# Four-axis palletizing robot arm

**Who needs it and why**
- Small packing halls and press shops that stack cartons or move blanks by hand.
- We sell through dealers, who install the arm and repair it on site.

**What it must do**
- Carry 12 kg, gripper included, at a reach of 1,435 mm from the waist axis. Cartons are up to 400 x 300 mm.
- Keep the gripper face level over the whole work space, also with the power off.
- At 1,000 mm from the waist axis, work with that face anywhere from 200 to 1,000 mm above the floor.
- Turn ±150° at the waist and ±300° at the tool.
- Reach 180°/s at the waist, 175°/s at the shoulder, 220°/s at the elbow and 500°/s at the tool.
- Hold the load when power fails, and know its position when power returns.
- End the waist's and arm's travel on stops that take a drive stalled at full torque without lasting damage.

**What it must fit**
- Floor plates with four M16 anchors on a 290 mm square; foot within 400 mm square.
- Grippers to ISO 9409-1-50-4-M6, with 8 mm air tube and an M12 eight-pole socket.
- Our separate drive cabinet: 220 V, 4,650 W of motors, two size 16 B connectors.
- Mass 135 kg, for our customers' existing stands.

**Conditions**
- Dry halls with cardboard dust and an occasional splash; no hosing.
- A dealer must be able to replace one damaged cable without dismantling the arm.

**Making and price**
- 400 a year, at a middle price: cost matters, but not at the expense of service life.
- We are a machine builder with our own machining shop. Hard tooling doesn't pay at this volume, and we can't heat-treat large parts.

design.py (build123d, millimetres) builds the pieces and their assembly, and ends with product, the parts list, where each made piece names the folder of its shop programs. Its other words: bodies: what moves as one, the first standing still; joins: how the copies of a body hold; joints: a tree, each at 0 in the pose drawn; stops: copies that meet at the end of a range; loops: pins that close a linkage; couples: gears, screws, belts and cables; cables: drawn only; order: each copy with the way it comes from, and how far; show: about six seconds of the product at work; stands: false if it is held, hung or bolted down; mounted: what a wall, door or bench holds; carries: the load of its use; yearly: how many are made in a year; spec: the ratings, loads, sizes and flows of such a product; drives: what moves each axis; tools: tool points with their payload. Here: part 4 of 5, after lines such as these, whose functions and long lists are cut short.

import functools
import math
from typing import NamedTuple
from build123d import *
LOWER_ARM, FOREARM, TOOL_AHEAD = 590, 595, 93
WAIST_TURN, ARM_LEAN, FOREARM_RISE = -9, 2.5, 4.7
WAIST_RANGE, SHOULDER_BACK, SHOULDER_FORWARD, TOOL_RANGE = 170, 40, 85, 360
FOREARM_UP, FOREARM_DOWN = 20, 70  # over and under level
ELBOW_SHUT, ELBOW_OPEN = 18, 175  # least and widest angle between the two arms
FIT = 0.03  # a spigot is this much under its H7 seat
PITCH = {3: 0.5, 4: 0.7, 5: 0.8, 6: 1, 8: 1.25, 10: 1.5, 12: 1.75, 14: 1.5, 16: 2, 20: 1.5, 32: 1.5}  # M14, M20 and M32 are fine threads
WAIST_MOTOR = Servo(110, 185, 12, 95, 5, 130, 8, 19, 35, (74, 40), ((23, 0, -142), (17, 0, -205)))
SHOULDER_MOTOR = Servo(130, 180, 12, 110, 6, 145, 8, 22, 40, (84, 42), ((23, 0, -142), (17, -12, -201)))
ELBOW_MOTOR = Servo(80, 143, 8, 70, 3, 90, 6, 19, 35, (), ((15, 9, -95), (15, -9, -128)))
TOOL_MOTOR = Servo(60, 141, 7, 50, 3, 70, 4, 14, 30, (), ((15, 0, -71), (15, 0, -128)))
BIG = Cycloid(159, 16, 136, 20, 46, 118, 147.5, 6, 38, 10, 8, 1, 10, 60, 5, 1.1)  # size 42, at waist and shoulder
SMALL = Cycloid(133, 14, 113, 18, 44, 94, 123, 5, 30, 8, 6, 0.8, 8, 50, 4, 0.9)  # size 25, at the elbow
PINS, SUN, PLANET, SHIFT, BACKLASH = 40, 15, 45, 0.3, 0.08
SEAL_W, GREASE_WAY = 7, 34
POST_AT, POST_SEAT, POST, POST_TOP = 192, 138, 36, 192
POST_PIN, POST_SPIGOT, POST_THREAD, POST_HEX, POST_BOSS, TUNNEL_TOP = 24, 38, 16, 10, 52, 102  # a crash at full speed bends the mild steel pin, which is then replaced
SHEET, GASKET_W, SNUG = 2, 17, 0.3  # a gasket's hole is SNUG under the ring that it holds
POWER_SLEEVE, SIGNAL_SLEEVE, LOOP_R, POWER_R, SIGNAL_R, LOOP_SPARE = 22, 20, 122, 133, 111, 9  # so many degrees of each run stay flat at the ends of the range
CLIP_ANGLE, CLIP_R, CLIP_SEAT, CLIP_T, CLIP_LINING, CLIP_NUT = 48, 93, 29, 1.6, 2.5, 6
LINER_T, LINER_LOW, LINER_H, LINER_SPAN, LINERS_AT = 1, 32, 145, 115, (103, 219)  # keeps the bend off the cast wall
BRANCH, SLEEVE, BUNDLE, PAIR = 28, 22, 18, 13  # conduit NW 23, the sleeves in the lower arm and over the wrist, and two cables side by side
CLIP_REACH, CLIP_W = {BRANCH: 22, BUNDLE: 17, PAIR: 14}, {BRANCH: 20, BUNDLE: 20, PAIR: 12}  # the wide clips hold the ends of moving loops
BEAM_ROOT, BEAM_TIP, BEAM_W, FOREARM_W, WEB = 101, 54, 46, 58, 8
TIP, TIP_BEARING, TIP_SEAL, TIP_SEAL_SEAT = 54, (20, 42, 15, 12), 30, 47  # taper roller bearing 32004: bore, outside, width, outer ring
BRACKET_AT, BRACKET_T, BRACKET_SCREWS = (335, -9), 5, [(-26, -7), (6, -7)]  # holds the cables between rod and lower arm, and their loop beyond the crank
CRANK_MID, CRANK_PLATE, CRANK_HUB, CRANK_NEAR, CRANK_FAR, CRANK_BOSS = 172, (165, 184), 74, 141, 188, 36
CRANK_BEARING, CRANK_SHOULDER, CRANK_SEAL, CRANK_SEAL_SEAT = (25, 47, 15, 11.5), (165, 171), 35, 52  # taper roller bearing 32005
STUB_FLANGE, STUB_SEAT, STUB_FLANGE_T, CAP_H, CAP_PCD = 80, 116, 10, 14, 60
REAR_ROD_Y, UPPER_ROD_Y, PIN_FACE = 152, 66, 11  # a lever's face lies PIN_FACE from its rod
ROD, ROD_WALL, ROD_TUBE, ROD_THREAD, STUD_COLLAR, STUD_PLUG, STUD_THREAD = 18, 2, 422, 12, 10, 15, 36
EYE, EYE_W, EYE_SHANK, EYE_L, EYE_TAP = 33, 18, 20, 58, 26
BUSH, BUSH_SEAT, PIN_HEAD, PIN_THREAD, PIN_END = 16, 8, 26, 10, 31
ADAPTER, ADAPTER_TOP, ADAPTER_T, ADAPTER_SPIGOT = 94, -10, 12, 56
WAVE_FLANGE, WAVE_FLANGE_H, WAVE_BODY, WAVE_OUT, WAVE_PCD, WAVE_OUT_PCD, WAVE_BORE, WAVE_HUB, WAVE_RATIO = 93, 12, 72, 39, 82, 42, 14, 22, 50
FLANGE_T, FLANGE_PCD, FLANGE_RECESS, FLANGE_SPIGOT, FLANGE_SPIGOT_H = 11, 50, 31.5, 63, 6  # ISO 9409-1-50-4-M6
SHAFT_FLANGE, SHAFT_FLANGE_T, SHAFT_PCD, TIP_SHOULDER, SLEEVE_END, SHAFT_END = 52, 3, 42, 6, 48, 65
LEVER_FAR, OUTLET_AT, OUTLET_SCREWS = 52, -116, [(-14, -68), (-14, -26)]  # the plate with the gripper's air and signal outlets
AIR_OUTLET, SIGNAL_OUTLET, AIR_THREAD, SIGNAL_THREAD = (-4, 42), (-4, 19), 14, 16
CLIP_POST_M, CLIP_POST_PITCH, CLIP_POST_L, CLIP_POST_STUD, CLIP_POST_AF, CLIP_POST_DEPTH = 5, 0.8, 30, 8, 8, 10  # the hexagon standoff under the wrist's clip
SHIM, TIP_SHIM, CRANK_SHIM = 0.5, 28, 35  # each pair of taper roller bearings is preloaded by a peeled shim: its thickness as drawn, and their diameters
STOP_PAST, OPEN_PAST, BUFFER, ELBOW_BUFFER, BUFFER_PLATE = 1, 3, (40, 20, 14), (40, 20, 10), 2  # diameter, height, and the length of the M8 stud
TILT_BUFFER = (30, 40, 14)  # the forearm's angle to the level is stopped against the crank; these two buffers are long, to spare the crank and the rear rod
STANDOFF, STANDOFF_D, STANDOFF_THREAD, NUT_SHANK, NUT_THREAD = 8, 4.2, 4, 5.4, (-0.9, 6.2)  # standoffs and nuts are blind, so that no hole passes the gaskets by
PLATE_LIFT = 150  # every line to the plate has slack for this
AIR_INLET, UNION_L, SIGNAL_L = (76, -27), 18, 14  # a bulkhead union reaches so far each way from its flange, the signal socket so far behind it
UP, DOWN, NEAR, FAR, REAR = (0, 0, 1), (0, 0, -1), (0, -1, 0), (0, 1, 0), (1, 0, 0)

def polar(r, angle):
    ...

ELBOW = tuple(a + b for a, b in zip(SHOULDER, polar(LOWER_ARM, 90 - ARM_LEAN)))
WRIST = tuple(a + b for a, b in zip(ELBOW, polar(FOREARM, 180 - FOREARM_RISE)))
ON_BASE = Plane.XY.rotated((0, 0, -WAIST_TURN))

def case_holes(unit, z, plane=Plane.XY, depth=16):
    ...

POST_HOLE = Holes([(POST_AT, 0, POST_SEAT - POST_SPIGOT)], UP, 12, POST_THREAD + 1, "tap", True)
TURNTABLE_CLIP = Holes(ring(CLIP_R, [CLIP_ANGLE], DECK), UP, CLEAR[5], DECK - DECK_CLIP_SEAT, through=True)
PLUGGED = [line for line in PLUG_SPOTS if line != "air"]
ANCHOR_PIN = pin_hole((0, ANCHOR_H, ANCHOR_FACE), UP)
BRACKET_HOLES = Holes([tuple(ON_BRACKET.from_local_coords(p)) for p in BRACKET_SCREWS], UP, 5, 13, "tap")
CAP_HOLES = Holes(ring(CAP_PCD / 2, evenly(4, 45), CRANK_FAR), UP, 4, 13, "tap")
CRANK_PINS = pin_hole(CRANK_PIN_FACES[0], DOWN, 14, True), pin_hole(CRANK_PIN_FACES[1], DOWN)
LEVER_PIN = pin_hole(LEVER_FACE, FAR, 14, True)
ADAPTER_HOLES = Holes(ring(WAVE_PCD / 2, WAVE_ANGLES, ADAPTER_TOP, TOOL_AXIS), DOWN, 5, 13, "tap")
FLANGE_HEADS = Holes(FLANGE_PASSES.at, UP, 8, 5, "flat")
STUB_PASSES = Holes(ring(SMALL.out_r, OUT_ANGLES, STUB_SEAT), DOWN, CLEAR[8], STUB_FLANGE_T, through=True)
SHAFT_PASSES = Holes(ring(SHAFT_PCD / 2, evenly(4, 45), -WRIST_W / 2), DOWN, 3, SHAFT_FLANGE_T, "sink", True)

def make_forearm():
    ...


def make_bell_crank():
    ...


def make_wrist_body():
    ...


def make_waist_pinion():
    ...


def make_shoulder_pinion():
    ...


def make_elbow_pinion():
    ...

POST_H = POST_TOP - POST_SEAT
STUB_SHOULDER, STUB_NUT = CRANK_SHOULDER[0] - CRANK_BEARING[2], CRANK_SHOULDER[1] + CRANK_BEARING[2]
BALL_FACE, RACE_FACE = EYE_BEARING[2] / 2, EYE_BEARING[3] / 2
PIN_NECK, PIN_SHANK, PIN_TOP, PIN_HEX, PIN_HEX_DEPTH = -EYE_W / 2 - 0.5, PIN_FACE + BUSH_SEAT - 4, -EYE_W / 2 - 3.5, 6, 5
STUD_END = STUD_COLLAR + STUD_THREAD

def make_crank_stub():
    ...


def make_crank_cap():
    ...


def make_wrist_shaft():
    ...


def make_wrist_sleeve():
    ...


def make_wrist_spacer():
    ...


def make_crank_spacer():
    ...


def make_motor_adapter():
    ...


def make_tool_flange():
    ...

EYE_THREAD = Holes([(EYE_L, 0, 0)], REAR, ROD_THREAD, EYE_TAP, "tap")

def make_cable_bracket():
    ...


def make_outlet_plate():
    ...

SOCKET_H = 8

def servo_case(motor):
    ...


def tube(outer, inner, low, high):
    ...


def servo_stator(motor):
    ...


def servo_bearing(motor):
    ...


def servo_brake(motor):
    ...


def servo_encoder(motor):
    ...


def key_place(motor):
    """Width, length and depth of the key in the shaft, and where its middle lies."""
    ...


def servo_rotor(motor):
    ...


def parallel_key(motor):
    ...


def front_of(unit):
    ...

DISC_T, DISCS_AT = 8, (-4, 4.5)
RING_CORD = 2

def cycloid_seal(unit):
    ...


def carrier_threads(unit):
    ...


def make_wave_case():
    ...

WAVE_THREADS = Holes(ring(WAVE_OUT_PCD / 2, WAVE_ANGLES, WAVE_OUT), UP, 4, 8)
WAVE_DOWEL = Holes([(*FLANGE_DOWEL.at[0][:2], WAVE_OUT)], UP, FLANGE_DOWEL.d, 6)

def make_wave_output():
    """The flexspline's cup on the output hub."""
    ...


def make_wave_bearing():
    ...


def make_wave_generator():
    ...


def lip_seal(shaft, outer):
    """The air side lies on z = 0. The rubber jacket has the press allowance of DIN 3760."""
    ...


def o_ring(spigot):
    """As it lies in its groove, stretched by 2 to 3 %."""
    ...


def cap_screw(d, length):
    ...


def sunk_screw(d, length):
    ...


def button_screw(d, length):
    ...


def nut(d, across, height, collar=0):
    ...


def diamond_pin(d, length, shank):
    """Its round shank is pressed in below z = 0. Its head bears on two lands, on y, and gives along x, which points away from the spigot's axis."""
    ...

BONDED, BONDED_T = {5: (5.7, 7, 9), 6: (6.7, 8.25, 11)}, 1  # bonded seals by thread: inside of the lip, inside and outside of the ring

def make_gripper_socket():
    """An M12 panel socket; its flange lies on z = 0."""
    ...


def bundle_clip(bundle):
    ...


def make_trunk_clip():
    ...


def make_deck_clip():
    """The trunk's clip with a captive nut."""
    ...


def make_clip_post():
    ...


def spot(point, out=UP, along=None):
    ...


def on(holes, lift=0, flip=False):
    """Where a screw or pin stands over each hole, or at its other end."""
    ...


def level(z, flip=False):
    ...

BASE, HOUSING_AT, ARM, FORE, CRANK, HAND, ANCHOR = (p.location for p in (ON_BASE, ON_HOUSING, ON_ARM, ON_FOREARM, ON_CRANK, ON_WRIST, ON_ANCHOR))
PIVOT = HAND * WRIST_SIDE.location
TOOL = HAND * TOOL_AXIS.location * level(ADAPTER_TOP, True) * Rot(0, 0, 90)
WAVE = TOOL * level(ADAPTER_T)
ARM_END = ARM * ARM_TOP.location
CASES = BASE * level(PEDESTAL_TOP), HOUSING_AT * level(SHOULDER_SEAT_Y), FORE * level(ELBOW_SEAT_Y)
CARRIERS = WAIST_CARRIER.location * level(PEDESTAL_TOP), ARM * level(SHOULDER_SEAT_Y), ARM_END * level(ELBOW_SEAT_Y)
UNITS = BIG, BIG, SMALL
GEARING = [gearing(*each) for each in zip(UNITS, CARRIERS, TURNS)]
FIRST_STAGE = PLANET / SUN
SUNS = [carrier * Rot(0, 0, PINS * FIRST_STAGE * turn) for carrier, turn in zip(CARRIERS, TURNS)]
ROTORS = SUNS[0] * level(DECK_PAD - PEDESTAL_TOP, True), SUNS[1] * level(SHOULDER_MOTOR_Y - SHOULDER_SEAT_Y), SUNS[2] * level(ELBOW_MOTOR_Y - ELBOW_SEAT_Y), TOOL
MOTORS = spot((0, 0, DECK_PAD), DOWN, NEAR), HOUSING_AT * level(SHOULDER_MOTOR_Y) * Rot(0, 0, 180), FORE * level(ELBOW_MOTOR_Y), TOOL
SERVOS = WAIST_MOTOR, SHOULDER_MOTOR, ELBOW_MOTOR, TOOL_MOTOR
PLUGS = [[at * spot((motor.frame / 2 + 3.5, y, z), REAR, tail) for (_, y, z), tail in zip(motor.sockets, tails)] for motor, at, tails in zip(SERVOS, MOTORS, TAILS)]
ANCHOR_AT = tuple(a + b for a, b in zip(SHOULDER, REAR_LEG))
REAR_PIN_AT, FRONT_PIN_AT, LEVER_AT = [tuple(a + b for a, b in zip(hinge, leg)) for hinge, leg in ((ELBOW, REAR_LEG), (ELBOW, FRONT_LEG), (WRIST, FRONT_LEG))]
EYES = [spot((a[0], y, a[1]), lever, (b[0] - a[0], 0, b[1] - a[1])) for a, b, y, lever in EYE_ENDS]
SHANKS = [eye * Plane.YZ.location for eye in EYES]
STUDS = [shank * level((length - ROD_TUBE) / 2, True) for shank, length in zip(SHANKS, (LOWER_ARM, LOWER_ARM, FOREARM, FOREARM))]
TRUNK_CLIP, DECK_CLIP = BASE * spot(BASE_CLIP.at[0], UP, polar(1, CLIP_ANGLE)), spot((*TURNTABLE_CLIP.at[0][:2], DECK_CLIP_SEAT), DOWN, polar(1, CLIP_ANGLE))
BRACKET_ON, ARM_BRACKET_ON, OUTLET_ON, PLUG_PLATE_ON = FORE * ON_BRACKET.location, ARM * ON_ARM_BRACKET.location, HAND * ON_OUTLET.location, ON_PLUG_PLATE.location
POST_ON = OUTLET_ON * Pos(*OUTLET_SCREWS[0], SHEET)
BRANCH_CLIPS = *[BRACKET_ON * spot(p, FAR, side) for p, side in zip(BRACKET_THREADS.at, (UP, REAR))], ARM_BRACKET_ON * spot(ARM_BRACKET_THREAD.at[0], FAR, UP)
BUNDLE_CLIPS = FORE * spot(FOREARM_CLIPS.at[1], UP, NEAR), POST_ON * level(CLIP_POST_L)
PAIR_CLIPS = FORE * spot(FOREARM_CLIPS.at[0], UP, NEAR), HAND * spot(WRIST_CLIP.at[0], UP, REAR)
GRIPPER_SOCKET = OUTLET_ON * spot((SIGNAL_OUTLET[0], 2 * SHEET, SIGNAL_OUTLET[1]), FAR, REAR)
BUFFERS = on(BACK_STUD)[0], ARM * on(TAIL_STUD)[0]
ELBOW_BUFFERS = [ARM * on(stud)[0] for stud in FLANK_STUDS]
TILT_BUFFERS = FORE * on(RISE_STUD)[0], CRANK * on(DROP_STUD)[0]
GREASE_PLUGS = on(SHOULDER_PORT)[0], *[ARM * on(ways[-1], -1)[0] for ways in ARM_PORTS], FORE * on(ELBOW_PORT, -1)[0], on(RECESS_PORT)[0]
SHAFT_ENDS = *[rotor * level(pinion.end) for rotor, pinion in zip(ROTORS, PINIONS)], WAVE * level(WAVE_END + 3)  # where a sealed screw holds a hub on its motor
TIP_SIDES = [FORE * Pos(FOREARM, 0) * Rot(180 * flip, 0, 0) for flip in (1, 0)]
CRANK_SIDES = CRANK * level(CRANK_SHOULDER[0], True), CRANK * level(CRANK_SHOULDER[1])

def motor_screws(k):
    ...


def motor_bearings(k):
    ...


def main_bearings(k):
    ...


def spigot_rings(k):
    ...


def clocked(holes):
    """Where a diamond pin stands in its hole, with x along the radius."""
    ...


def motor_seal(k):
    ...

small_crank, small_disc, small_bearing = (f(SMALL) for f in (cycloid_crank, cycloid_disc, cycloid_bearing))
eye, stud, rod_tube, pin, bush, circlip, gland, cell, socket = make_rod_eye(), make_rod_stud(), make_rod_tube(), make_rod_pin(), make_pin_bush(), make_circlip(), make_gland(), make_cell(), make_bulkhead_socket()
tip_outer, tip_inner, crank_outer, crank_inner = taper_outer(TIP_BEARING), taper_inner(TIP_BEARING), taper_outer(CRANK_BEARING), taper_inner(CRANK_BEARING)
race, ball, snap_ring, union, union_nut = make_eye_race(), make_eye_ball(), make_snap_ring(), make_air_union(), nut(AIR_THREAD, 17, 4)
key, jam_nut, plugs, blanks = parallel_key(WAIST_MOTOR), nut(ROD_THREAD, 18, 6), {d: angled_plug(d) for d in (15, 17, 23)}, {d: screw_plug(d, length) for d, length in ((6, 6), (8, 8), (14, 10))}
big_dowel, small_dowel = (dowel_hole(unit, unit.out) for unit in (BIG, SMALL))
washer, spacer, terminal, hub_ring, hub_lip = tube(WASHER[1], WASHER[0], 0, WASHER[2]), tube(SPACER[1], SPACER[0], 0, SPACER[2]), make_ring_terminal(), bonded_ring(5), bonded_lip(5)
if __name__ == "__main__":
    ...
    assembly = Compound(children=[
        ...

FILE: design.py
        *[at * small_disc for at in GEARING[2][1]],  # Elbow reducer disc
        *[at * small_bearing for at in main_bearings(2)],  # Elbow reducer bearing
        CASES[2] * level(front_of(SMALL) - 6.5) * cycloid_seal(SMALL),  # Elbow reducer seal-1
        spigot_rings(2)[0] * o_ring(SMALL.spigot),  # Elbow case ring-1
        spigot_rings(2)[1] * o_ring(SMALL.carrier),  # Elbow carrier ring-1
        *[CASES[2] * at * cap_screw(5, 30) for at in on(case_holes(SMALL, SMALL.flange_h))],  # Elbow case screw
        *[ARM_END * at * cap_screw(8, 40) for at in on(STUB_PASSES, -STUB_FLANGE_T, True)],  # Elbow carrier screw
        CARRIERS[2] * clocked(small_dowel) * diamond_pin(6, 12, small_dowel.depth),  # Elbow dowel-1
        FORE * make_forearm(),  # Forearm-1
        BRACKET_ON * make_cable_bracket(),  # Cable bracket-1
        *[FORE * at * cap_screw(5, 16) for at in on(BRACKET_HOLES, BRACKET_T)],  # Bracket screw
        MOTORS[0] * servo_case(WAIST_MOTOR),  # Waist motor case-1
        MOTORS[0] * servo_stator(WAIST_MOTOR),  # Waist motor stator-1
        MOTORS[0] * servo_brake(WAIST_MOTOR),  # Waist motor brake-1
        MOTORS[0] * servo_encoder(WAIST_MOTOR),  # Waist motor encoder-1
        *[at * servo_bearing(WAIST_MOTOR) for at in motor_bearings(0)],  # Waist motor bearing
        ROTORS[0] * servo_rotor(WAIST_MOTOR),  # Waist motor rotor-1
        MOTORS[1] * servo_case(SHOULDER_MOTOR),  # Shoulder motor case-1
        MOTORS[1] * servo_stator(SHOULDER_MOTOR),  # Shoulder motor stator-1
        MOTORS[1] * servo_brake(SHOULDER_MOTOR),  # Shoulder motor brake-1
        MOTORS[1] * servo_encoder(SHOULDER_MOTOR),  # Shoulder motor encoder-1
        *[at * servo_bearing(SHOULDER_MOTOR) for at in motor_bearings(1)],  # Shoulder motor bearing
        ROTORS[1] * servo_rotor(SHOULDER_MOTOR),  # Shoulder motor rotor-1
        MOTORS[2] * servo_case(ELBOW_MOTOR),  # Elbow motor case-1
        MOTORS[2] * servo_stator(ELBOW_MOTOR),  # Elbow motor stator-1
        MOTORS[2] * servo_brake(ELBOW_MOTOR),  # Elbow motor brake-1
        MOTORS[2] * servo_encoder(ELBOW_MOTOR),  # Elbow motor encoder-1
        *[at * servo_bearing(ELBOW_MOTOR) for at in motor_bearings(2)],  # Elbow motor bearing
        ROTORS[2] * servo_rotor(ELBOW_MOTOR),  # Elbow motor rotor-1
        MOTORS[3] * servo_case(TOOL_MOTOR),  # Tool motor case-1
        MOTORS[3] * servo_stator(TOOL_MOTOR),  # Tool motor stator-1
        MOTORS[3] * servo_brake(TOOL_MOTOR),  # Tool motor brake-1
        MOTORS[3] * servo_encoder(TOOL_MOTOR),  # Tool motor encoder-1
        *[at * servo_bearing(TOOL_MOTOR) for at in motor_bearings(3)],  # Tool motor bearing
        ROTORS[3] * servo_rotor(TOOL_MOTOR),  # Tool motor rotor-1
        *[at * cap_screw(8, 25) for k in (0, 1) for at in motor_screws(k)],  # Motor screw
        *[at * cap_screw(6, 18) for at in motor_screws(2)],  # Elbow motor screw
        *[at * cap_screw(4, 16) for at in motor_screws(3)],  # Tool motor screw
        *[pair[0] * plugs[23] for pair in PLUGS[:2]],  # Power plug
        *[pair[1] * plugs[17] for pair in PLUGS[:2]],  # Encoder plug
        *[pair[0] * plugs[15] for pair in PLUGS[2:]],  # Small power plug
        *[pair[1] * plugs[15] for pair in PLUGS[2:]],  # Small encoder plug
        ROTORS[0] * make_waist_pinion(),  # Waist pinion-1
        ROTORS[1] * make_shoulder_pinion(),  # Shoulder pinion-1
        ROTORS[2] * make_elbow_pinion(),  # Elbow pinion-1
        *[ROTORS[k] * key_place(SERVOS[k])[3] * key for k in range(3)],  # Pinion key
        *[at * hub_ring for at in SHAFT_ENDS],  # Hub seal ring
        *[at * hub_lip for at in SHAFT_ENDS],  # Hub seal lip
        SHAFT_ENDS[1] * level(BONDED_T) * cap_screw(5, 75),  # Shoulder pinion screw-1
        *[SHAFT_ENDS[k] * level(BONDED_T) * cap_screw(5, 65) for k in (0, 2)],  # Pinion screw
        *[motor_seal(k) * lip_seal(30, 47) for k in (0, 2)],  # Motor seal
        motor_seal(1) * lip_seal(35, 52),  # Shoulder motor seal-1
        motor_seal(3) * lip_seal(WAVE_HUB, 35),  # Tool motor seal-1
        ARM_END * make_crank_stub(),  # Crank stub-1
        CRANK * make_bell_crank(),  # Bell crank-1
        *[at * crank_outer for at in CRANK_SIDES],  # Crank bearing cup
        *[at * crank_inner for at in CRANK_SIDES],  # Crank bearing cone
        ARM_END * make_crank_spacer(),  # Crank spacer-1
        ARM_END * level(CRANK_SHOULDER[1] - SHIM) * tube(CRANK_SHIM, CRANK_BEARING[0], 0, SHIM),  # Crank shim-1
        CRANK * level(CRANK_NEAR) * lip_seal(CRANK_SEAL, CRANK_SEAL_SEAT),  # Crank seal-1
        ARM_END * level(STUB_NUT) * nut(20, 30, 10),  # Crank nut-1
        CRANK * level(CRANK_FAR) * make_crank_cap(),  # Crank cap-1
        *[CRANK * at * cap_screw(4, 25) for at in on(CAP_HOLES, CAP_H)],  # Cap screw
        HAND * make_wrist_body(),  # Wrist body-1
        PIVOT * make_wrist_shaft(),  # Wrist shaft-1
        *[PIVOT * at * sunk_screw(3, 10) for at in on(SHAFT_PASSES)],  # Shaft screw
        PIVOT * make_wrist_sleeve(),  # Wrist sleeve-1
        PIVOT * level(SLEEVE_END) * nut(12, 18, 10.8, 3.6),  # Wrist nut-1
        *[at * level(TIP_SHOULDER) * tip_outer for at in TIP_SIDES],  # Wrist bearing cup
        *[at * level(TIP_SHOULDER) * tip_inner for at in TIP_SIDES],  # Wrist bearing cone
        *[at * level(TIP_SHOULDER, True) * circlip for at in TIP_SIDES],  # Circlip
        PIVOT * make_wrist_spacer(),  # Wrist spacer-1
        PIVOT * level(TIP_SHOULDER - SHIM) * tube(TIP_SHIM, TIP_BEARING[0], 0, SHIM),  # Wrist shim-1
        *[at * level(FOREARM_W / 2, True) * lip_seal(TIP_SEAL, TIP_SEAL_SEAT) for at in TIP_SIDES],  # Wrist seal
        OUTLET_ON * make_outlet_plate(),  # Outlet plate-1
        OUTLET_ON * Pos(*OUTLET_SCREWS[1], SHEET) * button_screw(5, 12),  # Outlet screw-1
        POST_ON * make_clip_post(),  # Clip post-1
        GRIPPER_SOCKET * make_gripper_socket(),  # Gripper socket-1
        GRIPPER_SOCKET * level(-SHEET, True) * nut(SIGNAL_THREAD, 19, 3),  # Socket nut-1
        TOOL * make_motor_adapter(),  # Motor adapter-1
        WAVE * make_wave_case(),  # Wave case-1
        WAVE * make_wave_bearing(),  # Wave bearing-1
        WAVE * make_wave_output(),  # Wave output-1
        WAVE * make_wave_generator(),  # Wave generator-1
        TOOL * key_place(TOOL_MOTOR)[3] * parallel_key(TOOL_MOTOR),  # Wave key-1
        SHAFT_ENDS[3] * level(BONDED_T) * cap_screw(5, 12),  # Wave screw-1
        *[HAND * at * cap_screw(5, 35) for at in on(ADAPTER_HOLES, ADAPTER_T + WAVE_FLANGE_H)],  # Wave case screw
        WAVE * level(WAVE_OUT) * make_tool_flange(),  # Tool flange-1
        WAVE * clocked(WAVE_DOWEL) * diamond_pin(4, 12, WAVE_DOWEL.depth),  # Flange dowel-1
        *[WAVE * at * cap_screw(4, 12) for at in on(WAVE_THREADS, FLANGE_T - FLANGE_HEADS.depth)],  # Flange screw
        *[SHANKS[k] * level(length / 2) * rod_tube for k, length in ((0, LOWER_ARM), (2, FOREARM))],  # Rod tube
        *[at * stud for at in STUDS[::2]],  # Rod stud
        *[at * stud for at in STUDS[1::2]],  # Left hand stud
        *[at * eye for at in EYES[::2]],  # Rod eye
        *[at * eye for at in EYES[1::2]],  # Left hand eye
        *[at * level(EYE_L) * jam_nut for at in SHANKS[::2]],  # Jam nut
        *[at * level(EYE_L) * jam_nut for at in SHANKS[1::2]],  # Left hand nut
        *[at * race for at in EYES],  # Eye bearing outer
        *[at * ball for at in EYES],  # Eye bearing inner
        *[at * level(RACE_FACE) * snap_ring for at in EYES],  # Snap ring
        *[at * bush for at in EYES],  # Pin bush
        *[at * pin for at in EYES],  # Rod pin

        TRUNK_CLIP * make_trunk_clip(),  # Trunk clip-1
        DECK_CLIP * make_deck_clip(),  # Deck clip-1
        on(TURNTABLE_CLIP)[0] * button_screw(5, 30),  # Deck clip screw-1
        *[at * bundle_clip(BRANCH) for at in BRANCH_CLIPS],  # Conduit clip
        *[at * bundle_clip(BUNDLE) for at in BUNDLE_CLIPS],  # Forearm clip
        *[at * bundle_clip(PAIR) for at in PAIR_CLIPS],  # Pair clip
        *[at * level(CLIP_T) * button_screw(5, 10) for at in (TRUNK_CLIP, *BRANCH_CLIPS, *BUNDLE_CLIPS, *PAIR_CLIPS)],  # Clip screw
    ])


# The product
YELLOW, DARK, BUFFER_YELLOW = "#f5cf2a paint", "#55554f paint", "#d9b526 plastic"
BACK, INWARD = tuple(ON_BASE.x_dir), tuple(-ON_BASE.x_dir)
FRONT = (-1, 0, 0)
TOP_RPM = {"Waist": 4000, "Shoulder": 4000, "Elbow": 5000, "Tool": 5000}


def copies(name, first, last=None):
    """The first so many copies of a piece, or those from first to last."""
    return [f"{name}-{k}" for k in (range(first, last + 1) if last else range(1, first + 1))]


def one(*names):
    return [f"{name}-1" for name in names]


def rounded(vector):
    return [round(v, 3) for v in vector]


def point(place, *local):
    return rounded((place * Pos(*local)).position)


def heading(place, *local):
    return rounded((place * Pos(*local)).position - place.position)


def thread(d, start, end, male=False, pitch=None):
    return {"male": male, "d": d, "pitch": pitch or PITCH[d], "from": rounded(start), "to": rounded(end)}


def tapped(*sets):
    return [thread(holes.d, p, Vector(p) - Vector(holes.out) * holes.depth) for holes in sets for p in holes.at]


def along_z(d, start, end, **more):
    return [thread(d, (0, 0, start), (0, 0, end), **more)]


def made(name, material, finish, threads=None):
    return {name: {"folder": name.lower().replace(" ", "_"), "material": material, "finish": finish, **({"threads": threads} if threads else {})}}


def bought(name, material, finish, grams, threads=None, **more):
    return {"bought": name, "material": material, "finish": finish, "grams": grams, **({"threads": threads} if threads else {}), **more}


def servo_pieces(axis, motor, watts, brake, grams):
    name = f"AC servo motor {motor.frame} frame 220 V {watts} W 3000 rpm, {TOP_RPM[axis]} at most, with 24 V brake of {brake} N m and absolute encoder"
    face = motor.frame / 2 + 3
    sockets = [thread(d, (face + SOCKET_H, y, z), (face, y, z), True, pitch=1) for d, y, z in motor.sockets]
    parts = (("case", "aluminium", DARK, 0.23, sockets), ("stator", "steel", "copper", 0.38, None), ("brake", "steel", "zinc steel", 0.13, None), ("encoder", "PBT-GF30", "black plastic", 0.02, None),
             ("bearing", "steel", "steel", 0.01, None), ("rotor", "steel", "steel", 0.22, along_z(5, motor.reach, motor.reach - 14)))
    return {f"{axis} motor {part}": bought(name, material, finish, round(share * grams), threads) for part, material, finish, share, threads in parts}


def cycloid_pieces(prefix, unit, size, torque, grams):
    name = f"cycloidal reducer size {size}, ratio 121, {torque} N m, with main bearings"
    parts = (("case", 0.35, None), ("carrier", 0.38, tapped(carrier_threads(unit))), ("crank", 0.032, None), ("disc", 0.07, None), ("bearing", 0.03, None))
    pieces = {f"{prefix} {part}": bought(name, "steel", "steel", round(share * grams), threads) for part, share, threads in parts}
    return pieces | {f"{prefix} seal": bought(name, "rubber NBR", "black rubber", round(0.006 * grams))}


def seal(shaft, outer):
    return bought(f"rotary shaft seal {shaft} x {outer} x {SEAL_W}, type A, fkm", "rubber FKM", "#5a3a2a rubber", round(outer * (outer - shaft) / 70))


def bonded_seal(prefix, d, grams):
    name = f"bonded seal M{d}, {BONDED[d][0]} x {BONDED[d][2]} x {BONDED_T}, nitrile, 400 bar"
    return {f"{prefix} seal ring": bought(name, "steel", "zinc steel", grams), f"{prefix} seal lip": bought(name, "rubber NBR", "black rubber", round(grams / 14, 3))}


def plug(name, d):
    return bought(f"keyed angled {name}, M{d} x 1 coupling nut", "zinc", DARK, round(d * d / 6), along_z(d, 0, SOCKET_H - 0.5, pitch=1))


def buffer_pieces(axis, size, grams, shore=92):
    d, h, stud = size
    name = f"polyurethane bump stop {d} x {h}, {shore} Shore A, bonded to a steel plate with a stud M8 x {stud}"
    return {f"{axis} buffer stud": bought(name, "steel", "zinc steel", grams[0], along_z(8, -stud, 0, male=True)), f"{axis} buffer": bought(name, "TPU", BUFFER_YELLOW, grams[1])}


def o_ring_piece(bore_d):
    return bought(f"O-ring {bore_d} x {RING_CORD}, NBR 70", "rubber NBR", "black rubber", round(bore_d / 80, 1))


def clip(bundle, grams):
    return bought(f"cushioned harness clamp for a bundle of {bundle} mm, band {CLIP_W[bundle]} wide", "steel", "black rubber", grams)


def locating_pin(d, length, grams):
    return bought(f"diamond locating pin {d} x {length}, shank m6, head {d - FIT:g}, hardened and ground", "steel", "steel", grams)


def shim(bore_d, outside):
    return bought(f"laminated shim ring {bore_d} x {outside} x {SHIM}, peeled to suit from 1.25 in layers of 0.025", "steel", "steel", round((outside ** 2 - bore_d ** 2) * SHIM / 162, 1))


TWIN_CLIP, CHEST_PLUG = f"cushioned twin harness clamp for bundles of {SIGNAL_SLEEVE} and {POWER_SLEEVE} mm, band {CLIP_W[BRANCH]} wide", "9 poles at 4.14, keyed and coded, 600 V 9.5 A, nylon"
EYE_UNIT = "spherical plain bearing GE 12, 12 x 22 x 10, hardened steel on PTFE, needs no grease, 28 kN"
WAVE_UNIT = f"strain wave reducer size 20, ratio {WAVE_RATIO}, 25 N m, with crossed roller output bearing"
WRIST_BEARING, STUB_BEARING = "taper roller bearing 32004, 20 x 42 x 15", "taper roller bearing 32005, 25 x 47 x 15"
BULKHEAD, PORT_PLUG = "coded bulkhead connector size 16 B, 32 poles and earth, 500 V 16 A", bought("socket screw plug M14 x 1.5, DIN 906", "steel", YELLOW, 10, along_z(14, -10, 0, male=True))
# Socket cap screws are class 12.9. Screws and studs go in with threadlocker, plugs with thread sealant, and the faces of the reducers get flange sealant round their screws; none is drawn
STANDARD = {
    "Box screw": "ISO4762 M6x20", "Plate screw": "ISO7380 M4x12", "Neck washer": "ISO7089 M6", "Socket screw": "ISO4762 M4x10", "Earth stud": "ISO4762 M6x16", "Earth nut": "ISO4032 M6",
    "Earth screw": "ISO4762 M6x8", "Board screw": "ISO7380 M3x5", "Holder screw": "ISO7380 M3x5", "Hatch screw": "ISO7380 M4x10", "Anchor screw": "ISO4762 M8x30", "Anchor dowel": "ISO2338 6x16",
    "Case screw": "ISO4762 M6x30", "Carrier screw": "ISO4762 M10x35", "Cup screw": "ISO7380 M4x10", "Elbow case screw": "ISO4762 M5x30", "Elbow carrier screw": "ISO4762 M8x40",
    "Motor screw": "ISO4762 M8x25", "Elbow motor screw": "ISO4762 M6x18", "Tool motor screw": "ISO4762 M4x16", "Shoulder pinion screw": "ISO4762 M5x75", "Pinion screw": "ISO4762 M5x65",
    "Cap screw": "ISO4762 M4x25", "Wrist nut": "ISO7040 M12", "Wave screw": "ISO4762 M5x12", "Wave case screw": "ISO4762 M5x35", "Flange screw": "ISO4762 M4x12", "Clip screw": "ISO7380 M5x10",
    "Tray screw": "ISO10642 M4x12", "Bracket screw": "ISO4762 M5x16", "Outlet screw": "ISO7380 M5x12",
    "Arm bracket screw": "ISO4762 M6x12", "Plug plate screw": "ISO7380 M5x8", "Deck clip screw": "ISO7380 M5x30",
}
PAINTED_OVER = {"Lid screw": "ISO10642 M4x12", "Shaft screw": "ISO10642 M3x10", "Jam nut": "ISO4035 M12", "Grease plug": "ISO4026 M8x8", "Deck plug": "ISO4026 M8x8", "Arm plug": "ISO4026 M6x6"}

PIECES = {
    **made("Base", "ductile iron", YELLOW, tapped(POST_HOLE)), **made("Connector box", "aluminium A356", YELLOW), **made("Turntable", "ductile iron", YELLOW), **made("Rod anchor", "ductile iron", YELLOW, tapped(ANCHOR_PIN)),
    # Forearm, crank and wrist body are solution treated and aged to T6 at the foundry
    **made("Lower arm", "ductile iron", YELLOW), **made("Forearm", "aluminium A356", YELLOW), **made("Bell crank", "aluminium A356", YELLOW, tapped(*CRANK_PINS)), **made("Wrist body", "aluminium A356", YELLOW, tapped(LEVER_PIN)),
    **made("Stop post", "structural steel S355", "blackened steel", along_z(POST_HOLE.d, -POST_SPIGOT - POST_THREAD, -POST_SPIGOT - 4, male=True)),
    **made("Waist pinion", "case-hardening steel 16MnCr5", "steel"), **made("Shoulder pinion", "case-hardening steel 16MnCr5", "steel"), **made("Elbow pinion", "case-hardening steel 16MnCr5", "steel"),
    **made("Crank stub", "alloy steel 42CrMo4", "blackened steel"), **made("Crank cap", "aluminium 6061-T6", YELLOW), **made("Wrist shaft", "alloy steel 42CrMo4", YELLOW), **made("Wrist sleeve", "alloy steel 42CrMo4", "blackened steel"),
    **made("Motor adapter", "aluminium 6061-T6", YELLOW), **made("Tool flange", "steel C45", "nickel"), **made("Wrist spacer", "steel C45", "steel"), **made("Crank spacer", "steel C45", "steel"),
    **made("Rod pin", "alloy steel 42CrMo4", YELLOW, along_z(PIN_THREAD, PIN_END, PIN_SHANK + 3, male=True)), **made("Pin bush", "steel C45", "blackened steel"), **made("Rod tube", "structural steel S355", YELLOW),
    **made("Rod stud", "structural steel S355", YELLOW, along_z(ROD_THREAD, STUD_END, STUD_COLLAR + 4, male=True)), **made("Left hand stud", "structural steel S355", YELLOW, along_z(ROD_THREAD, STUD_END, STUD_COLLAR + 4, male=True)),
    **made("Rod eye", "steel C45", YELLOW, tapped(EYE_THREAD)), **made("Left hand eye", "steel C45", YELLOW, tapped(EYE_THREAD)),
    **made("Connector plate", "steel DC01", YELLOW), **made("Battery hatch", "steel DC01", YELLOW), **made("Chest lid", "aluminium 5052-H32", YELLOW), **made("Cup cover", "steel DC01", YELLOW), **made("Battery board", "FR4", "green"),
    **made("Box gasket", "foam", "black rubber"), **made("Hatch gasket", "foam", "black rubber"), **made("Neck gasket", "rubber NBR", "black rubber"),
    **made("Loop tray", "acetal (POM)", "white plastic"), **made("Cable bracket", "mild steel S235", YELLOW), **made("Outlet plate", "steel DC01", YELLOW),
    **made("Loop shelf", "acetal (POM)", "white plastic"), **made("Arm bracket", "mild steel S235", YELLOW), **made("Plug plate", "steel DC01", YELLOW),
    **{name: {"bought": size} for name, size in STANDARD.items()},
    **{name: {"bought": size, "finish": YELLOW} for name, size in PAINTED_OVER.items()},
    **servo_pieces("Waist", WAIST_MOTOR, 1500, 8, 7000), **servo_pieces("Shoulder", SHOULDER_MOTOR, 2000, 12, 9000), **servo_pieces("Elbow", ELBOW_MOTOR, 750, 3.2, 3300), **servo_pieces("Tool", TOOL_MOTOR, 400, 1.3, 1700),
    **cycloid_pieces("Reducer", BIG, 42, 412, 6300), **cycloid_pieces("Elbow reducer", SMALL, 25, 245, 3800),
    "Carrier dowel": locating_pin(8, 16, 5.2), "Elbow dowel": locating_pin(6, 12, 2.2), "Flange dowel": locating_pin(4, 12, 1),
    "Wave case": bought(WAVE_UNIT, "steel", "chrome", 520), "Wave bearing": bought(WAVE_UNIT, "steel", "steel", 70), "Wave output": bought(WAVE_UNIT, "steel", "steel", 230, tapped(WAVE_THREADS)), "Wave generator": bought(WAVE_UNIT, "steel", "steel", 140),
    "Crank bearing cup": bought(STUB_BEARING, "steel", "steel", 40), "Crank bearing cone": bought(STUB_BEARING, "steel", "steel", 70),
    "Wrist bearing cup": bought(WRIST_BEARING, "steel", "steel", 35), "Wrist bearing cone": bought(WRIST_BEARING, "steel", "steel", 60),
    "Motor seal": seal(30, 47), "Shoulder motor seal": seal(35, 52), "Tool motor seal": seal(WAVE_HUB, 35), "Crank seal": seal(CRANK_SEAL, CRANK_SEAL_SEAT), "Wrist seal": seal(TIP_SEAL, TIP_SEAL_SEAT),
    "Case ring": o_ring_piece(130), "Carrier ring": o_ring_piece(112), "Elbow case ring": o_ring_piece(107), "Elbow carrier ring": o_ring_piece(88),
    "Eye bearing outer": bought(EYE_UNIT, "steel", "blackened steel", 8), "Eye bearing inner": bought(EYE_UNIT, "steel", "chrome", 9),
    "Pinion key": bought("parallel key DIN6885 A 6 x 6 x 25, steel C45", "steel", "steel", 7), "Wave key": bought("parallel key DIN6885 A 5 x 5 x 16, steel C45", "steel", "steel", 3),
    "Circlip": bought("bore circlip DIN 472 42 x 1.75, groove 44.5 x 1.85", "spring steel", "blackened steel", 5.4, flexible=True),
    "Snap ring": bought("flat wire snap ring for a bore of 22, 1 x 1.75, groove 22.6 x 1.1", "spring steel", "blackened steel", 0.8, flexible=True),
    "Crank nut": bought("self-locking thin nut M20 x 1.5", "steel", "zinc steel", 35, along_z(20, 0, 10)),
    "Left hand nut": bought("thin nut M12, left hand", "steel", YELLOW, 8, along_z(ROD_THREAD, 0, 6)),
    "Post buffer": bought(f"polyurethane tube {POST} x {POST_PIN - 1}, cut {POST_H} long", "TPU", BUFFER_YELLOW, 39), **buffer_pieces("Shoulder", BUFFER, (25, 27)), **buffer_pieces("Elbow", ELBOW_BUFFER, (23, 27)), **buffer_pieces("Tilt", TILT_BUFFER, (16, 32), 85),
    "Fill plug": PORT_PLUG, "Drain plug": PORT_PLUG, **bonded_seal("Hub", 5, 0.2), **bonded_seal("Earth", 6, 0.32),
    "Gasket spacer": bought("aluminium round spacer M4 x 2, plain, outside 8", "aluminium", "aluminium", 0.2),
    "Clinch nut": bought("self-clinching nut M4, blind, steel", "steel", "zinc steel", 1.7, along_z(4, *NUT_THREAD)),
    "Standoff": bought("blind clinch standoff M3 x 8", "steel", "zinc steel", 0.7, along_z(3, STANDOFF, STANDOFF - STANDOFF_THREAD)),  # its hexagon head sinks into the sheet and is left out
    "Ring terminal": bought("crimp ring terminal M6, 1.5-2.5 mm2", "copper", "tin", 1.1),
    "Gland": bought("split cable gland M32 x 1.5 with a slit multi-hole seal and a swivel collar for two-piece conduit NW 23, nylon, IP67", "PA6", "black plastic", 32, along_z(32, -10, 0, male=True)),
    "Gland nut": bought("brass gland counter nut, M32 x 1.5", "brass", "nickel", 11, along_z(32, 0, 4)),
    "Trunk clip": bought(TWIN_CLIP, "steel", "black rubber", 36), "Deck clip": bought(f"{TWIN_CLIP}, with a captive nut M5", "steel", "black rubber", 38, along_z(5, 0, CLIP_NUT)),
    "Conduit clip": clip(BRANCH, 26), "Forearm clip": clip(BUNDLE, 18), "Pair clip": clip(PAIR, 9),
    "Clip post": bought("male-female hexagon standoff M5 x 30 + 8, 8 across flats, brass", "brass", "nickel", 13.87,
                        along_z(CLIP_POST_M, -1.5 * CLIP_POST_PITCH, -CLIP_POST_STUD, male=True) + along_z(CLIP_POST_M, CLIP_POST_L, CLIP_POST_L - CLIP_POST_DEPTH)),
    "Trunk socket": bought(f"snap-in panel socket, {CHEST_PLUG}", "PA6", "white plastic", 6), "Lead plug": bought(f"latching plug, {CHEST_PLUG}", "PA6", "white plastic", 4),
    "Drum liner": bought(f"self-adhesive nylon wear strip {LINER_H} x {LINER_T}, cut 300 long", "PA6", "white plastic", 49),
    "Wrist shim": shim(TIP_BEARING[0], TIP_SHIM), "Crank shim": shim(CRANK_BEARING[0], CRANK_SHIM),
    "Air union": bought("push-in bulkhead union for 8 mm air tube, M14 x 1, 10 bar", "brass", "nickel", 28, along_z(AIR_THREAD, 3 - UNION_L, 0, male=True, pitch=1)),
    "Union nut": bought("brass panel nut M14 x 1", "brass", "nickel", 3, along_z(AIR_THREAD, 0, 4, pitch=1)),
    "Gripper socket": bought("circular connector M12 A, 8 pins, panel, front mount M16 x 1.5, 30 V, 2 A", "brass", "nickel", 18, along_z(SIGNAL_THREAD, -10, 0, male=True, pitch=1.5)),
    "Socket nut": bought("brass counter nut M16 x 1.5", "brass", "nickel", 3, along_z(SIGNAL_THREAD, 0, 3, pitch=1.5)),
    "Power plug": plug("power plug, 7 poles, 630 V 28 A", 23), "Encoder plug": plug("encoder plug, 8 poles, 60 V 3 A", 17),
    "Small power plug": plug("power plug, 9 poles, 630 V 14 A", 15), "Small encoder plug": plug("encoder plug, 12 poles, 60 V 3 A", 15),
    "Power socket": bought(f"{BULKHEAD}, pins", "aluminium", "grey paint", 250), "Signal socket": bought(f"{BULKHEAD}, sleeves", "aluminium", "grey paint", 250),  # housing, insert and flange gasket are one piece
    "Cell holder": bought("holder for 2 AA cells in parallel bays, with leads", "PP", "black plastic", 12), "Cell": bought("lithium cell ER14505, AA, 3.6 V 2.4 Ah, not rechargeable", "steel", "#7a4fa0 plastic", 18),
}


def motor_body(axis):
    return one(*[f"{axis} motor {part}" for part in ("case", "stator", "brake", "encoder")]) + copies(f"{axis} motor bearing", 2)


def hub_seal(k):
    return [f"Hub seal ring-{k + 1}", f"Hub seal lip-{k + 1}"]


def eye_body(k):
    """What is fast in the lever at rod eye k."""
    return [f"Pin bush-{k}", f"Rod pin-{k}", f"Eye bearing inner-{k}"]


def buffer(axis, k):
    return [f"{axis} buffer stud-{k}", f"{axis} buffer-{k}"]


def rod_body(k):
    return [*[f"{name}-{k}" for name in ("Rod tube", "Rod stud", "Left hand stud", "Rod eye", "Left hand eye", "Jam nut", "Left hand nut")], *copies("Eye bearing outer", 2 * k - 1, 2 * k), *copies("Snap ring", 2 * k - 1, 2 * k)]


# The three cycloidal joints: name, the body of the carrier, that of the motor, and the reducer's first copies
GEARED = (("waist", "turntable", "turntable", "Reducer", 0), ("shoulder", "lower arm", "turntable", "Reducer", 2), ("elbow", "lower arm", "forearm", "Elbow reducer", 0))
PINION_SCREWS = "Pinion screw-1", "Shoulder pinion screw-1", "Pinion screw-2"
BODIES = {
    "base": ["Base-1"],
    "turntable": [*one("Turntable", "Chest lid", "Fill plug", "Rod anchor", "Reducer carrier", "Carrier ring", "Carrier dowel", "Motor seal", "Shoulder motor seal"), *copies("Lid screw", 6), *copies("Deck plug", 2), *copies("Anchor screw", 4), *copies("Anchor dowel", 2),
                  *buffer("Shoulder", 1), "Grease plug-1", "Reducer case-2", "Reducer seal-2", "Case ring-2", *copies("Reducer bearing", 3, 4), *copies("Case screw", 17, 32), *copies("Carrier screw", 6), *copies("Gland", 2),
                  *motor_body("Waist"), *motor_body("Shoulder"), *copies("Motor screw", 8), *copies("Power plug", 2), *copies("Encoder plug", 2), *eye_body(1),
                  *one("Deck clip", "Deck clip screw", "Plug plate"), "Loop tray-2", *copies("Tray screw", 8, 11), *copies("Plug plate screw", 2), *copies("Trunk socket", len(PLUGGED)), *copies("Lead plug", len(PLUGGED)),
                  "Air union-3", "Union nut-3", *copies("Ring terminal", 6, 7), "Earth screw-3", "Grease plug-5"],
    "lower arm": [*one("Lower arm", "Cup cover", "Gland nut", "Elbow reducer carrier", "Elbow carrier ring", "Elbow dowel", "Crank stub", "Crank nut"), "Reducer carrier-2", "Carrier ring-2", "Carrier dowel-2", *copies("Carrier screw", 7, 12),
                  *copies("Cup screw", 6), *copies("Arm plug", 2), *copies("Gland", 3, 4), *copies("Elbow carrier screw", 6), *copies("Crank bearing cone", 2), *buffer("Shoulder", 2), *copies("Grease plug", 2, 3),
                  *one("Crank spacer", "Crank shim", "Arm bracket"), *copies("Arm bracket screw", 2), "Conduit clip-3", "Clip screw-4", *buffer("Elbow", 1), *buffer("Elbow", 2), "Ring terminal-5", "Earth screw-2"],
    "forearm": [*one("Forearm", "Elbow reducer case", "Elbow reducer seal", "Elbow case ring"), *copies("Elbow reducer bearing", 2), *copies("Elbow case screw", 16), "Grease plug-4", "Motor seal-2", *motor_body("Elbow"),
                *copies("Elbow motor screw", 4), "Small power plug-1", "Small encoder plug-1", *copies("Wrist bearing cup", 2), *copies("Wrist seal", 2), *copies("Circlip", 2),
                *one("Cable bracket", "Forearm clip", "Pair clip"), *copies("Bracket screw", 2), *copies("Conduit clip", 2), *copies("Clip screw", 2, 3), "Clip screw-5", "Clip screw-7", *buffer("Tilt", 1)],
    "crank": [*one("Bell crank", "Crank seal", "Crank cap"), *copies("Crank bearing cup", 2), *copies("Cap screw", 4), *eye_body(2), *eye_body(3), *buffer("Tilt", 2)],
    "wrist": [*one("Wrist body", "Wrist shaft", "Wrist sleeve", "Wrist nut", "Motor adapter", "Tool motor seal", "Wave case", "Wave bearing"), *copies("Shaft screw", 4), *copies("Wrist bearing cone", 2), *motor_body("Tool"),
              *copies("Tool motor screw", 4), "Small power plug-2", "Small encoder plug-2", *copies("Wave case screw", 8), *eye_body(4),
              *one("Wrist spacer", "Wrist shim", "Outlet plate", "Outlet screw", "Clip post", "Gripper socket", "Socket nut"), "Air union-2", "Union nut-2", "Forearm clip-2", "Pair clip-2", "Clip screw-6", "Clip screw-8"],
    "tool": [*one("Wave output", "Tool flange", "Flange dowel"), *copies("Flange screw", 8)],
    "tool rotor": one("Tool motor rotor", "Wave generator", "Wave key", "Wave screw") + hub_seal(3),
    "rear rod": rod_body(1), "upper rod": rod_body(2),
    **{f"{name} rotor": [f"{name.title()} motor rotor-1", f"{name.title()} pinion-1", f"Pinion key-{k + 1}", *hub_seal(k), PINION_SCREWS[k]] for k, (name, *_) in enumerate(GEARED)},
    **{f"{name} {part} {n}": [f"{unit} {part}-{first + n}"] for name, _, _, unit, first in GEARED for part in ("crank", "disc") for n in (1, 2)},
}


def hinge(name, on_body, moves, place, **more):
    return {"name": name, "type": "hinge", "on": on_body, "moves": moves, "at": point(place, 0, 0, 0), "axis": heading(place, 0, 0, 1), **more}


def pitch_axis(at, y):
    return spot((at[0], y, at[1]), FAR)


ELBOW_ANGLE = 90 - ARM_LEAN + FOREARM_RISE  # between the two arms, as drawn
SHOULDER_ENDS, ELBOW_ENDS = [-SHOULDER_FORWARD - ARM_LEAN, SHOULDER_BACK - ARM_LEAN], [round(angle - ELBOW_ANGLE) for angle in (ELBOW_SHUT, ELBOW_OPEN)]
MOST_RISE = math.floor(FOREARM_UP - FOREARM_RISE)  # of shoulder and elbow together
WRIST_ENDS = [round(FOREARM_RISE - rise, 1) for rise in (FOREARM_UP + STOP_PAST, -FOREARM_DOWN - STOP_PAST)]
# Shoulder and elbow limit each other: the controller keeps the forearm from FOREARM_UP over level to FOREARM_DOWN under it, and the tilt buffers stand behind that limit.
# The wrist's hinge turns back by shoulder and elbow together, so its range and its stops are those of their sum.
# Each range is all that its hinge does in the whole work space. For either to rise to its end, the other must go down first; on the way to its low end, the other rises again
JOINTS = [
    hinge("waist", "base", "turntable", CASES[0], range=[-WAIST_RANGE - WAIST_TURN, WAIST_RANGE - WAIST_TURN]),
    hinge("shoulder", "turntable", "lower arm", CASES[1], range=SHOULDER_ENDS, after={"elbow": MOST_RISE - SHOULDER_ENDS[1]}),
    hinge("elbow", "lower arm", "forearm", CASES[2], range=ELBOW_ENDS, after={"shoulder": MOST_RISE - ELBOW_ENDS[1]}),
    hinge("crank", "lower arm", "crank", pitch_axis(ELBOW, CRANK_MID)),
    hinge("wrist", "forearm", "wrist", pitch_axis(WRIST, 0), range=WRIST_ENDS),
    hinge("rear rod", "turntable", "rear rod", pitch_axis(ANCHOR_AT, REAR_ROD_Y)),
    hinge("upper rod", "crank", "upper rod", pitch_axis(FRONT_PIN_AT, UPPER_ROD_Y)),
    hinge("tool", "wrist", "tool", WAVE * level(WAVE_OUT - 8), range=[-TOOL_RANGE, TOOL_RANGE]),
    hinge("tool rotor", "wrist", "tool rotor", TOOL),
]
COUPLES = [{"follows": "tool rotor", "drive": "tool", "ratio": -WAVE_RATIO, "between": one("Wave generator", "Wave output"), "unit": True}]
for k, (name, carrier, housing, unit, first) in enumerate(GEARED):
    cranks, discs = copies(f"{unit} crank", first + 1, first + 2), copies(f"{unit} disc", first + 1, first + 2)
    JOINTS.append(hinge(f"{name} rotor", housing, f"{name} rotor", SUNS[k]))
    for n in (1, 2):
        JOINTS.append(hinge(f"{name} crank {n}", carrier, f"{name} crank {n}", GEARING[k][0][n - 1]))
        JOINTS.append(hinge(f"{name} disc {n}", f"{name} crank 1", f"{name} disc {n}", GEARING[k][0][0] * Pos((3 - 2 * n) * UNITS[k].throw, 0, DISCS_AT[n - 1] + DISC_T / 2)))
    if name == "elbow":  # here the carrier stands, and the discs push the case round
        COUPLES += [{"follows": f"elbow disc {n}", "drive": name, "ratio": -PINS, "between": [discs[n - 1], f"{unit} case-1"], "unit": True} for n in (1, 2)]
        COUPLES += [{"follows": f"elbow crank {n}", "drive": "elbow disc 1", "ratio": -1, "between": [cranks[n - 1], discs[0]], "unit": True} for n in (1, 2)]
    else:
        COUPLES += [{"follows": f"{name} crank {n}", "drive": name, "ratio": -PINS, "between": [cranks[n - 1], f"{unit} carrier-{k + 1}"], "unit": True} for n in (1, 2)]
        COUPLES += [{"follows": f"{name} disc {n}", "drive": f"{name} crank 1", "ratio": -1, "between": [discs[n - 1], cranks[0]], "unit": True} for n in (1, 2)]
    COUPLES.append({"follows": f"{name} rotor", "drive": f"{name} crank 1", "ratio": -FIRST_STAGE - (housing != carrier) / PINS, "between": [f"{name.title()} pinion-1", cranks[0]], **({"planet": True} if housing != carrier else {})})

JOINS = [
    ["Post buffer-1", "Stop post-1", "press"], ["Carrier dowel-1", "Reducer carrier-1", "press"], ["Carrier dowel-2", "Reducer carrier-2", "press"], ["Elbow dowel-1", "Elbow reducer carrier-1", "press"], ["Flange dowel-1", "Wave output-1", "press"],
    ["Motor seal-1", "Turntable-1", "press"], ["Shoulder motor seal-1", "Turntable-1", "press"], ["Motor seal-2", "Forearm-1", "press"], ["Tool motor seal-1", "Motor adapter-1", "press"], ["Crank seal-1", "Bell crank-1", "press"],
    *[[copy, "Connector plate-1", "press"] for copy in copies("Clinch nut", 10) + copies("Standoff", 4)],
    *[[copy, "Battery hatch-1", "press"] for copy in copies("Standoff", 5, 6)],
    *[[*buffer(axis, k + 1), "glue"] for axis in ("Shoulder", "Elbow", "Tilt") for k in range(2)],  # they come bonded to their plates
    *[[copy, "Base-1", "glue"] for copy in copies("Drum liner", 2)],
    *[join for socket, lead in zip(copies("Trunk socket", len(PLUGGED)), copies("Lead plug", len(PLUGGED))) for join in ([socket, "Plug plate-1", "snap"], [lead, socket, "snap"])],
    *[[copy, "Cell holder-1", "snap"] for copy in copies("Cell", 2)],
    *[[copy, "Turntable-1", "press"] for copy in copies("Anchor dowel", 2)],
    *[[copy, "Bell crank-1", "press"] for copy in copies("Crank bearing cup", 2)],
    *[[copy, "Forearm-1", "press"] for copy in copies("Wrist bearing cup", 2) + copies("Wrist seal", 2)],
    *[[f"Pin bush-{k + 1}", lever, "press"] for k, lever in enumerate(one("Rod anchor", "Bell crank", "Bell crank", "Wrist body"))],
    *[[f"{stud}-{k}", f"Rod tube-{k}", "weld"] for stud in ("Rod stud", "Left hand stud") for k in (1, 2)],
    *[[f"Eye bearing outer-{k + 1}", eye, "press"] for k, eye in enumerate(("Rod eye-1", "Left hand eye-1", "Rod eye-2", "Left hand eye-2"))],
]


# Order of assembly
def put(names, way=None, travel=40):
    names = [names] if isinstance(names, str) else names
    return {"put": names, **({"from": rounded(way), "travel": travel} if way else {})}


def stretched(name):
    return {"put": [name], "in_place": "opened"}  # an O-ring is stretched over its spigot


def built(name, way, travel, *steps):
    """Built on the bench, then fitted as one."""
    return [{"group": name, "steps": list(steps)}, put(f"@{name}", way, travel)]


def reducer(k, way, rings, dowel_pin):
    name, _, _, unit, first = GEARED[k]
    n = first // 2 + 1
    parts = [f"{unit} {part}-{n}" for part in ("case", "carrier", "seal")] + [copy for part in ("crank", "disc", "bearing") for copy in copies(f"{unit} {part}", first + 1, first + 2)]
    return built(f"{name} reducer", way, 120, put(parts), *map(stretched, rings), put(dowel_pin, way, 20))


def drive(k, way):
    name = GEARED[k][0].title()
    shaft = heading(ROTORS[k], 0, 0, 1)
    return built(f"{name.lower()} drive", way, 150, put(motor_body(name) + [f"{name} motor rotor-1"]), put(f"Pinion key-{k + 1}", heading(ROTORS[k], 1, 0, 0), 10), put(f"{name} pinion-1", shaft, 60), put(hub_seal(k), shaft, 10), put(PINION_SCREWS[k], shaft, 80))


def rod(k):
    steps = [put(f"Rod tube-{k}")]
    for n, (stud, jam, eye) in enumerate((("Rod stud", "Jam nut", "Rod eye"), ("Left hand stud", "Left hand nut", "Left hand eye")), 2 * k - 1):
        out, mouth = heading(EYES[n - 1], -1, 0, 0), heading(EYES[n - 1], 0, 0, 1)
        steps += [put(f"{stud}-{k}", out, 20), put(f"{jam}-{k}", out, 40), put(f"{eye}-{k}", out, 40)]
        steps += [put([f"Eye bearing outer-{n}", f"Eye bearing inner-{n}"], mouth, 20), put(f"Snap ring-{n}", mouth, 10)]
    return built(("rear rod", "upper rod")[k - 1], FAR, 120, *steps)


def screwed(names, place, travel=20):
    """From where the place's z points."""
    return put(names, heading(place, 0, 0, 1), travel)


# Each diamond pin is pressed in with a keyed punch, which sets the line through its lands square to the radius.
# The harness comes made up and tested, in lengths with a plug, socket or terminal at each end: the trunk from the connector plate to the chest, and a lead from there to each motor, to the gripper's outlets and to the arm's earth.
# No line is drawn through a cover: the sleeves wrap round, and the conduits and glands are in two halves. A length goes in at the step that closes its clips, and leaves the same way
ORDER = [
    put("Base-1"), put("Stop post-1", UP), put("Post buffer-1", UP), put("Drain plug-1", heading(BASE, *FAR), 20), put("Loop tray-1", UP, 170), put(copies("Tray screw", 4), UP, 170),
    *[{"put": [copy], "path": [heading(BASE, *polar(-10, angle)), [0, 0, 170]]} for copy, angle in zip(copies("Drum liner", 2), LINERS_AT)],
    *reducer(0, UP, one("Case ring", "Carrier ring"), "Carrier dowel-1"), put(copies("Case screw", 16), UP, 70),
    # The trunk is laid into the open drum, with both its clips on their marks and its lower end out through the neck
    put("Trunk clip-1", UP, 170), put("Clip screw-1", UP, 170), put("Loop shelf-1", UP, 20), put(copies("Tray screw", 5, 7), UP, 20),
    # Its upper end comes up through the open chest as the turntable is lowered. A hand in the chest holds the deck clip, which is screwed from above
    *built("turntable", UP, 80, put("Turntable-1"), put("Loop tray-2", DOWN, 60), put(copies("Tray screw", 8, 11), DOWN, 60)), put(copies("Carrier screw", 6), UP, 110),
    {"put": ["Deck clip-1"], "path": [[0, 0, -2], [36, -62, 0], [0, 0, 85]]}, put("Deck clip screw-1", UP),
    put("Motor seal-1", UP), put("Fill plug-1", NEAR, 20), put(copies("Deck plug", 2), UP, 15),
    *drive(0, UP), put(copies("Motor screw", 4), UP, 200),
    *reducer(1, FAR, ("Case ring-2", "Carrier ring-2"), "Carrier dowel-2"), put(copies("Case screw", 17, 32), FAR, 60),
    screwed(buffer("Shoulder", 1), BUFFERS[0]), put("Grease plug-1", UP, 15), put("Grease plug-5", NEAR, 50),

    *built("lower arm", FAR, 60, put("Lower arm-1"), screwed(buffer("Shoulder", 2), BUFFERS[1]), *[screwed(f"Grease plug-{k + 1}", GREASE_PLUGS[k]) for k in (1, 2)], put(copies("Arm plug", 2), FAR, 15),
           *[screwed(buffer("Elbow", k + 1), at) for k, at in enumerate(ELBOW_BUFFERS)], put("Arm bracket-1", FAR), put(copies("Arm bracket screw", 2), FAR)),
    put(copies("Carrier screw", 7, 12), FAR, 90), put("Shoulder motor seal-1", NEAR, 70), *drive(1, NEAR), put(copies("Motor screw", 5, 8), NEAR, 200),
    *built("forearm", NEAR, 60, put("Forearm-1"), *reducer(2, FAR, one("Elbow case ring", "Elbow carrier ring"), "Elbow dowel-1"), put(copies("Elbow case screw", 16), FAR, 50),
           # With both cups pressed home, the play is measured on a dummy shaft and the shim is peeled. The dummy keeps spacer and shim on centre until the wrist shaft pushes it out
           put("Circlip-1", NEAR), put("Circlip-2", FAR), put("Wrist bearing cup-1", NEAR), put("Wrist bearing cup-2", FAR), put("Wrist bearing cone-1", NEAR), put("Wrist spacer-1", FAR), put("Wrist shim-1", FAR), put("Wrist bearing cone-2", FAR),
           put("Wrist seal-1", NEAR), put("Wrist seal-2", FAR), put("Motor seal-2", NEAR, 80), screwed("Grease plug-4", GREASE_PLUGS[3]), put("Cable bracket-1", FAR), put(copies("Bracket screw", 2), FAR),
           screwed(buffer("Tilt", 1), TILT_BUFFERS[0])),
    put("Crank stub-1", FAR), put(copies("Elbow carrier screw", 6), FAR, 120), *drive(2, NEAR), put(copies("Elbow motor screw", 4), NEAR, 160),
    *built("wrist", FRONT, 80, put("Wrist body-1"), put("Pin bush-4", FAR, 20), put("Motor adapter-1", DOWN), put("Tool motor seal-1", UP, 60),
           *built("tool motor", UP, 90, put(motor_body("Tool") + one("Tool motor rotor")), put("Wave key-1", heading(TOOL, 1, 0, 0), 10)), put(copies("Tool motor screw", 4), UP, 160),
           # The wave generator comes loose with its unit. Before it goes in, an anvil in the open cup backs the output hub while the dowel is pressed
           *built("wave unit", DOWN, 40, put(one("Wave output", "Wave bearing", "Wave case")), put("Flange dowel-1", DOWN), put("Wave generator-1", UP)),
           put(hub_seal(3), DOWN), put("Wave screw-1", DOWN, 50), put(copies("Wave case screw", 8), DOWN, 70), put("Tool flange-1", DOWN), put(copies("Flange screw", 8), DOWN),
           put("Outlet plate-1", FAR), put(one("Outlet screw", "Clip post"), FAR), put("Air union-2", FRONT), put("Union nut-2", REAR, 20)),
    put("Wrist shaft-1", NEAR, 120), put(copies("Shaft screw", 4), NEAR, 20), put("Wrist sleeve-1", FAR, 50), put("Wrist nut-1", FAR),
    put(copies("Anchor dowel", 2), UP, 20), *built("anchor", UP, 30, put("Rod anchor-1"), put("Pin bush-1", FAR, 20)), put(copies("Anchor screw", 4), UP, 50),
    *rod(1), put("Rod pin-1", FAR, 50), *rod(2), put("Rod pin-4", FAR, 50),
    *built("crank", FAR, 130, put("Bell crank-1"), put("Crank bearing cup-1", NEAR), put("Crank bearing cup-2", FAR), put("Crank bearing cone-1", NEAR), put("Crank seal-1", NEAR), put(copies("Pin bush", 2, 3), NEAR, 20),
           screwed(buffer("Tilt", 2), TILT_BUFFERS[1], 60)),
    put("Crank spacer-1", FAR), put("Crank shim-1", FAR), put("Crank bearing cone-2", FAR), put("Crank nut-1", FAR), put("Crank cap-1", FAR), put(copies("Cap screw", 4), FAR), put(copies("Rod pin", 2, 3), NEAR, 50),
    # The leads are plugged to their motors and laid toward the chest; their small plugs pass the empty holes of the glands. Then the covers, clips and glands close round them
    *[put(f"{name}-{k % 2 + 1}", heading(at, 0, 0, 1), 12) for k, pair in enumerate(PLUGS) for name, at in zip(("Power plug", "Encoder plug") if k < 2 else ("Small power plug", "Small encoder plug"), pair)],
    put("Gripper socket-1", FRONT), put("Socket nut-1", REAR, 20), put("Pair clip-2", UP, 150), put("Clip screw-8", UP, 150), put(copies("Forearm clip", 2) + one("Pair clip"), FAR, 30), put(copies("Clip screw", 5, 7), FAR, 30),
    *[screwed(f"{name}-{k + first}", at) for k, at in enumerate(BRANCH_CLIPS) for name, first in (("Conduit clip", 1), ("Clip screw", 2))], put("Gland-4", FAR), put("Ring terminal-5", FAR, 50), put("Earth screw-2", FAR, 60),
    *built("cup cover", FAR, 30, put("Cup cover-1"), put("Gland-3", FAR), put("Gland nut-1", NEAR)), put(copies("Cup screw", 6), FAR, 20), put("Gland-2", FAR), put("Gland-1", UP),
    # In the chest the trunk's sockets snap into the plug plate, and the leads plug into them
    put("Ring terminal-6", UP, 80), put("Ring terminal-7", UP, 80), put("Earth screw-3", UP, 80),
    *built("plug plate", UP, 80, put("Plug plate-1"), put("Air union-3", FAR, 25), put("Union nut-3", NEAR, 25), put(copies("Trunk socket", len(PLUGGED)), FAR, 20)), put(copies("Plug plate screw", 2), UP, 80),
    put(copies("Lead plug", len(PLUGGED)), NEAR, 15), put("Chest lid-1", UP, 20), put(copies("Lid screw", 6), UP, 20),
    # The trunk's lower end brings the neck gasket and the inserts of both sockets with it. All that is tied to the plate lets it stand PLATE_LIFT off the box, where the earth screw is tightened
    put("Neck gasket-1", BACK), put(copies("Neck washer", 4), BACK, 10), put("Connector box-1", BACK), put(copies("Box screw", 4), BACK, 100), put("Box gasket-1", BACK), put(copies("Gasket spacer", 6), BACK, 10),
    {"group": "connector plate", "steps": [
           put("Connector plate-1"), put(copies("Clinch nut", 10), INWARD, 15), put(copies("Standoff", 4), BACK, 15), put(one("Power socket", "Signal socket"), BACK), put(copies("Socket screw", 8), BACK),
           put("Ring terminal-1", INWARD, 15), put("Ring terminal-2", INWARD, 15), put("Earth stud-1", INWARD, 25), put(one("Earth seal ring", "Earth seal lip"), BACK, 25), put("Earth nut-1", BACK, 25),
           put("Air union-1", BACK, 25), put("Union nut-1", INWARD, 25), put("Battery board-1", INWARD, 20), put(copies("Board screw", 4), INWARD, 25)]},
    put("Ring terminal-3", BACK, 90), put("Ring terminal-4", BACK, 90), put("Earth screw-1", BACK, 90), put("@connector plate", BACK, PLATE_LIFT),
    put(copies("Plate screw", 6), BACK, 20), put("Hatch gasket-1", BACK), put(copies("Gasket spacer", 7, 8), BACK, 10),
    *built("battery hatch", BACK, 40, put("Battery hatch-1"), put(copies("Standoff", 5, 6), BACK, 15), put("Cell holder-1", INWARD, 20), put(copies("Holder screw", 2), INWARD, 25), put(copies("Cell", 2), INWARD, 25)),
    put(copies("Hatch screw", 2), BACK, 20),
]

# The harness. A line's place in a bundle is given across the bundle, then square to that. Conduits and sleeves are drawn as cables round their bundles
COVERS = {"power sleeve": POWER_SLEEVE, "signal sleeve": SIGNAL_SLEEVE, "shoulder conduit": BRANCH, "arm sleeve": SLEEVE, "elbow conduit": BRANCH, "wrist sleeve": BUNDLE}
IN_POWER = {"waist power": (-4.5, -1.5), "shoulder power": (4.5, -1.5), "elbow power": (-3.5, 6.4), "tool power": (3.5, 6.4), "power sleeve": (0, 0)}
IN_SIGNAL = {"waist encoder": (-1.5, -6.1), "shoulder encoder": (4.4, -4.5), "elbow encoder": (-5.9, -2.1), "tool encoder": (6.2, 1.2), "air": (-3, 4.3), "gripper": (3.3, 5.9), "earth": (0.4, -1.7), "signal sleeve": (0, 0)}
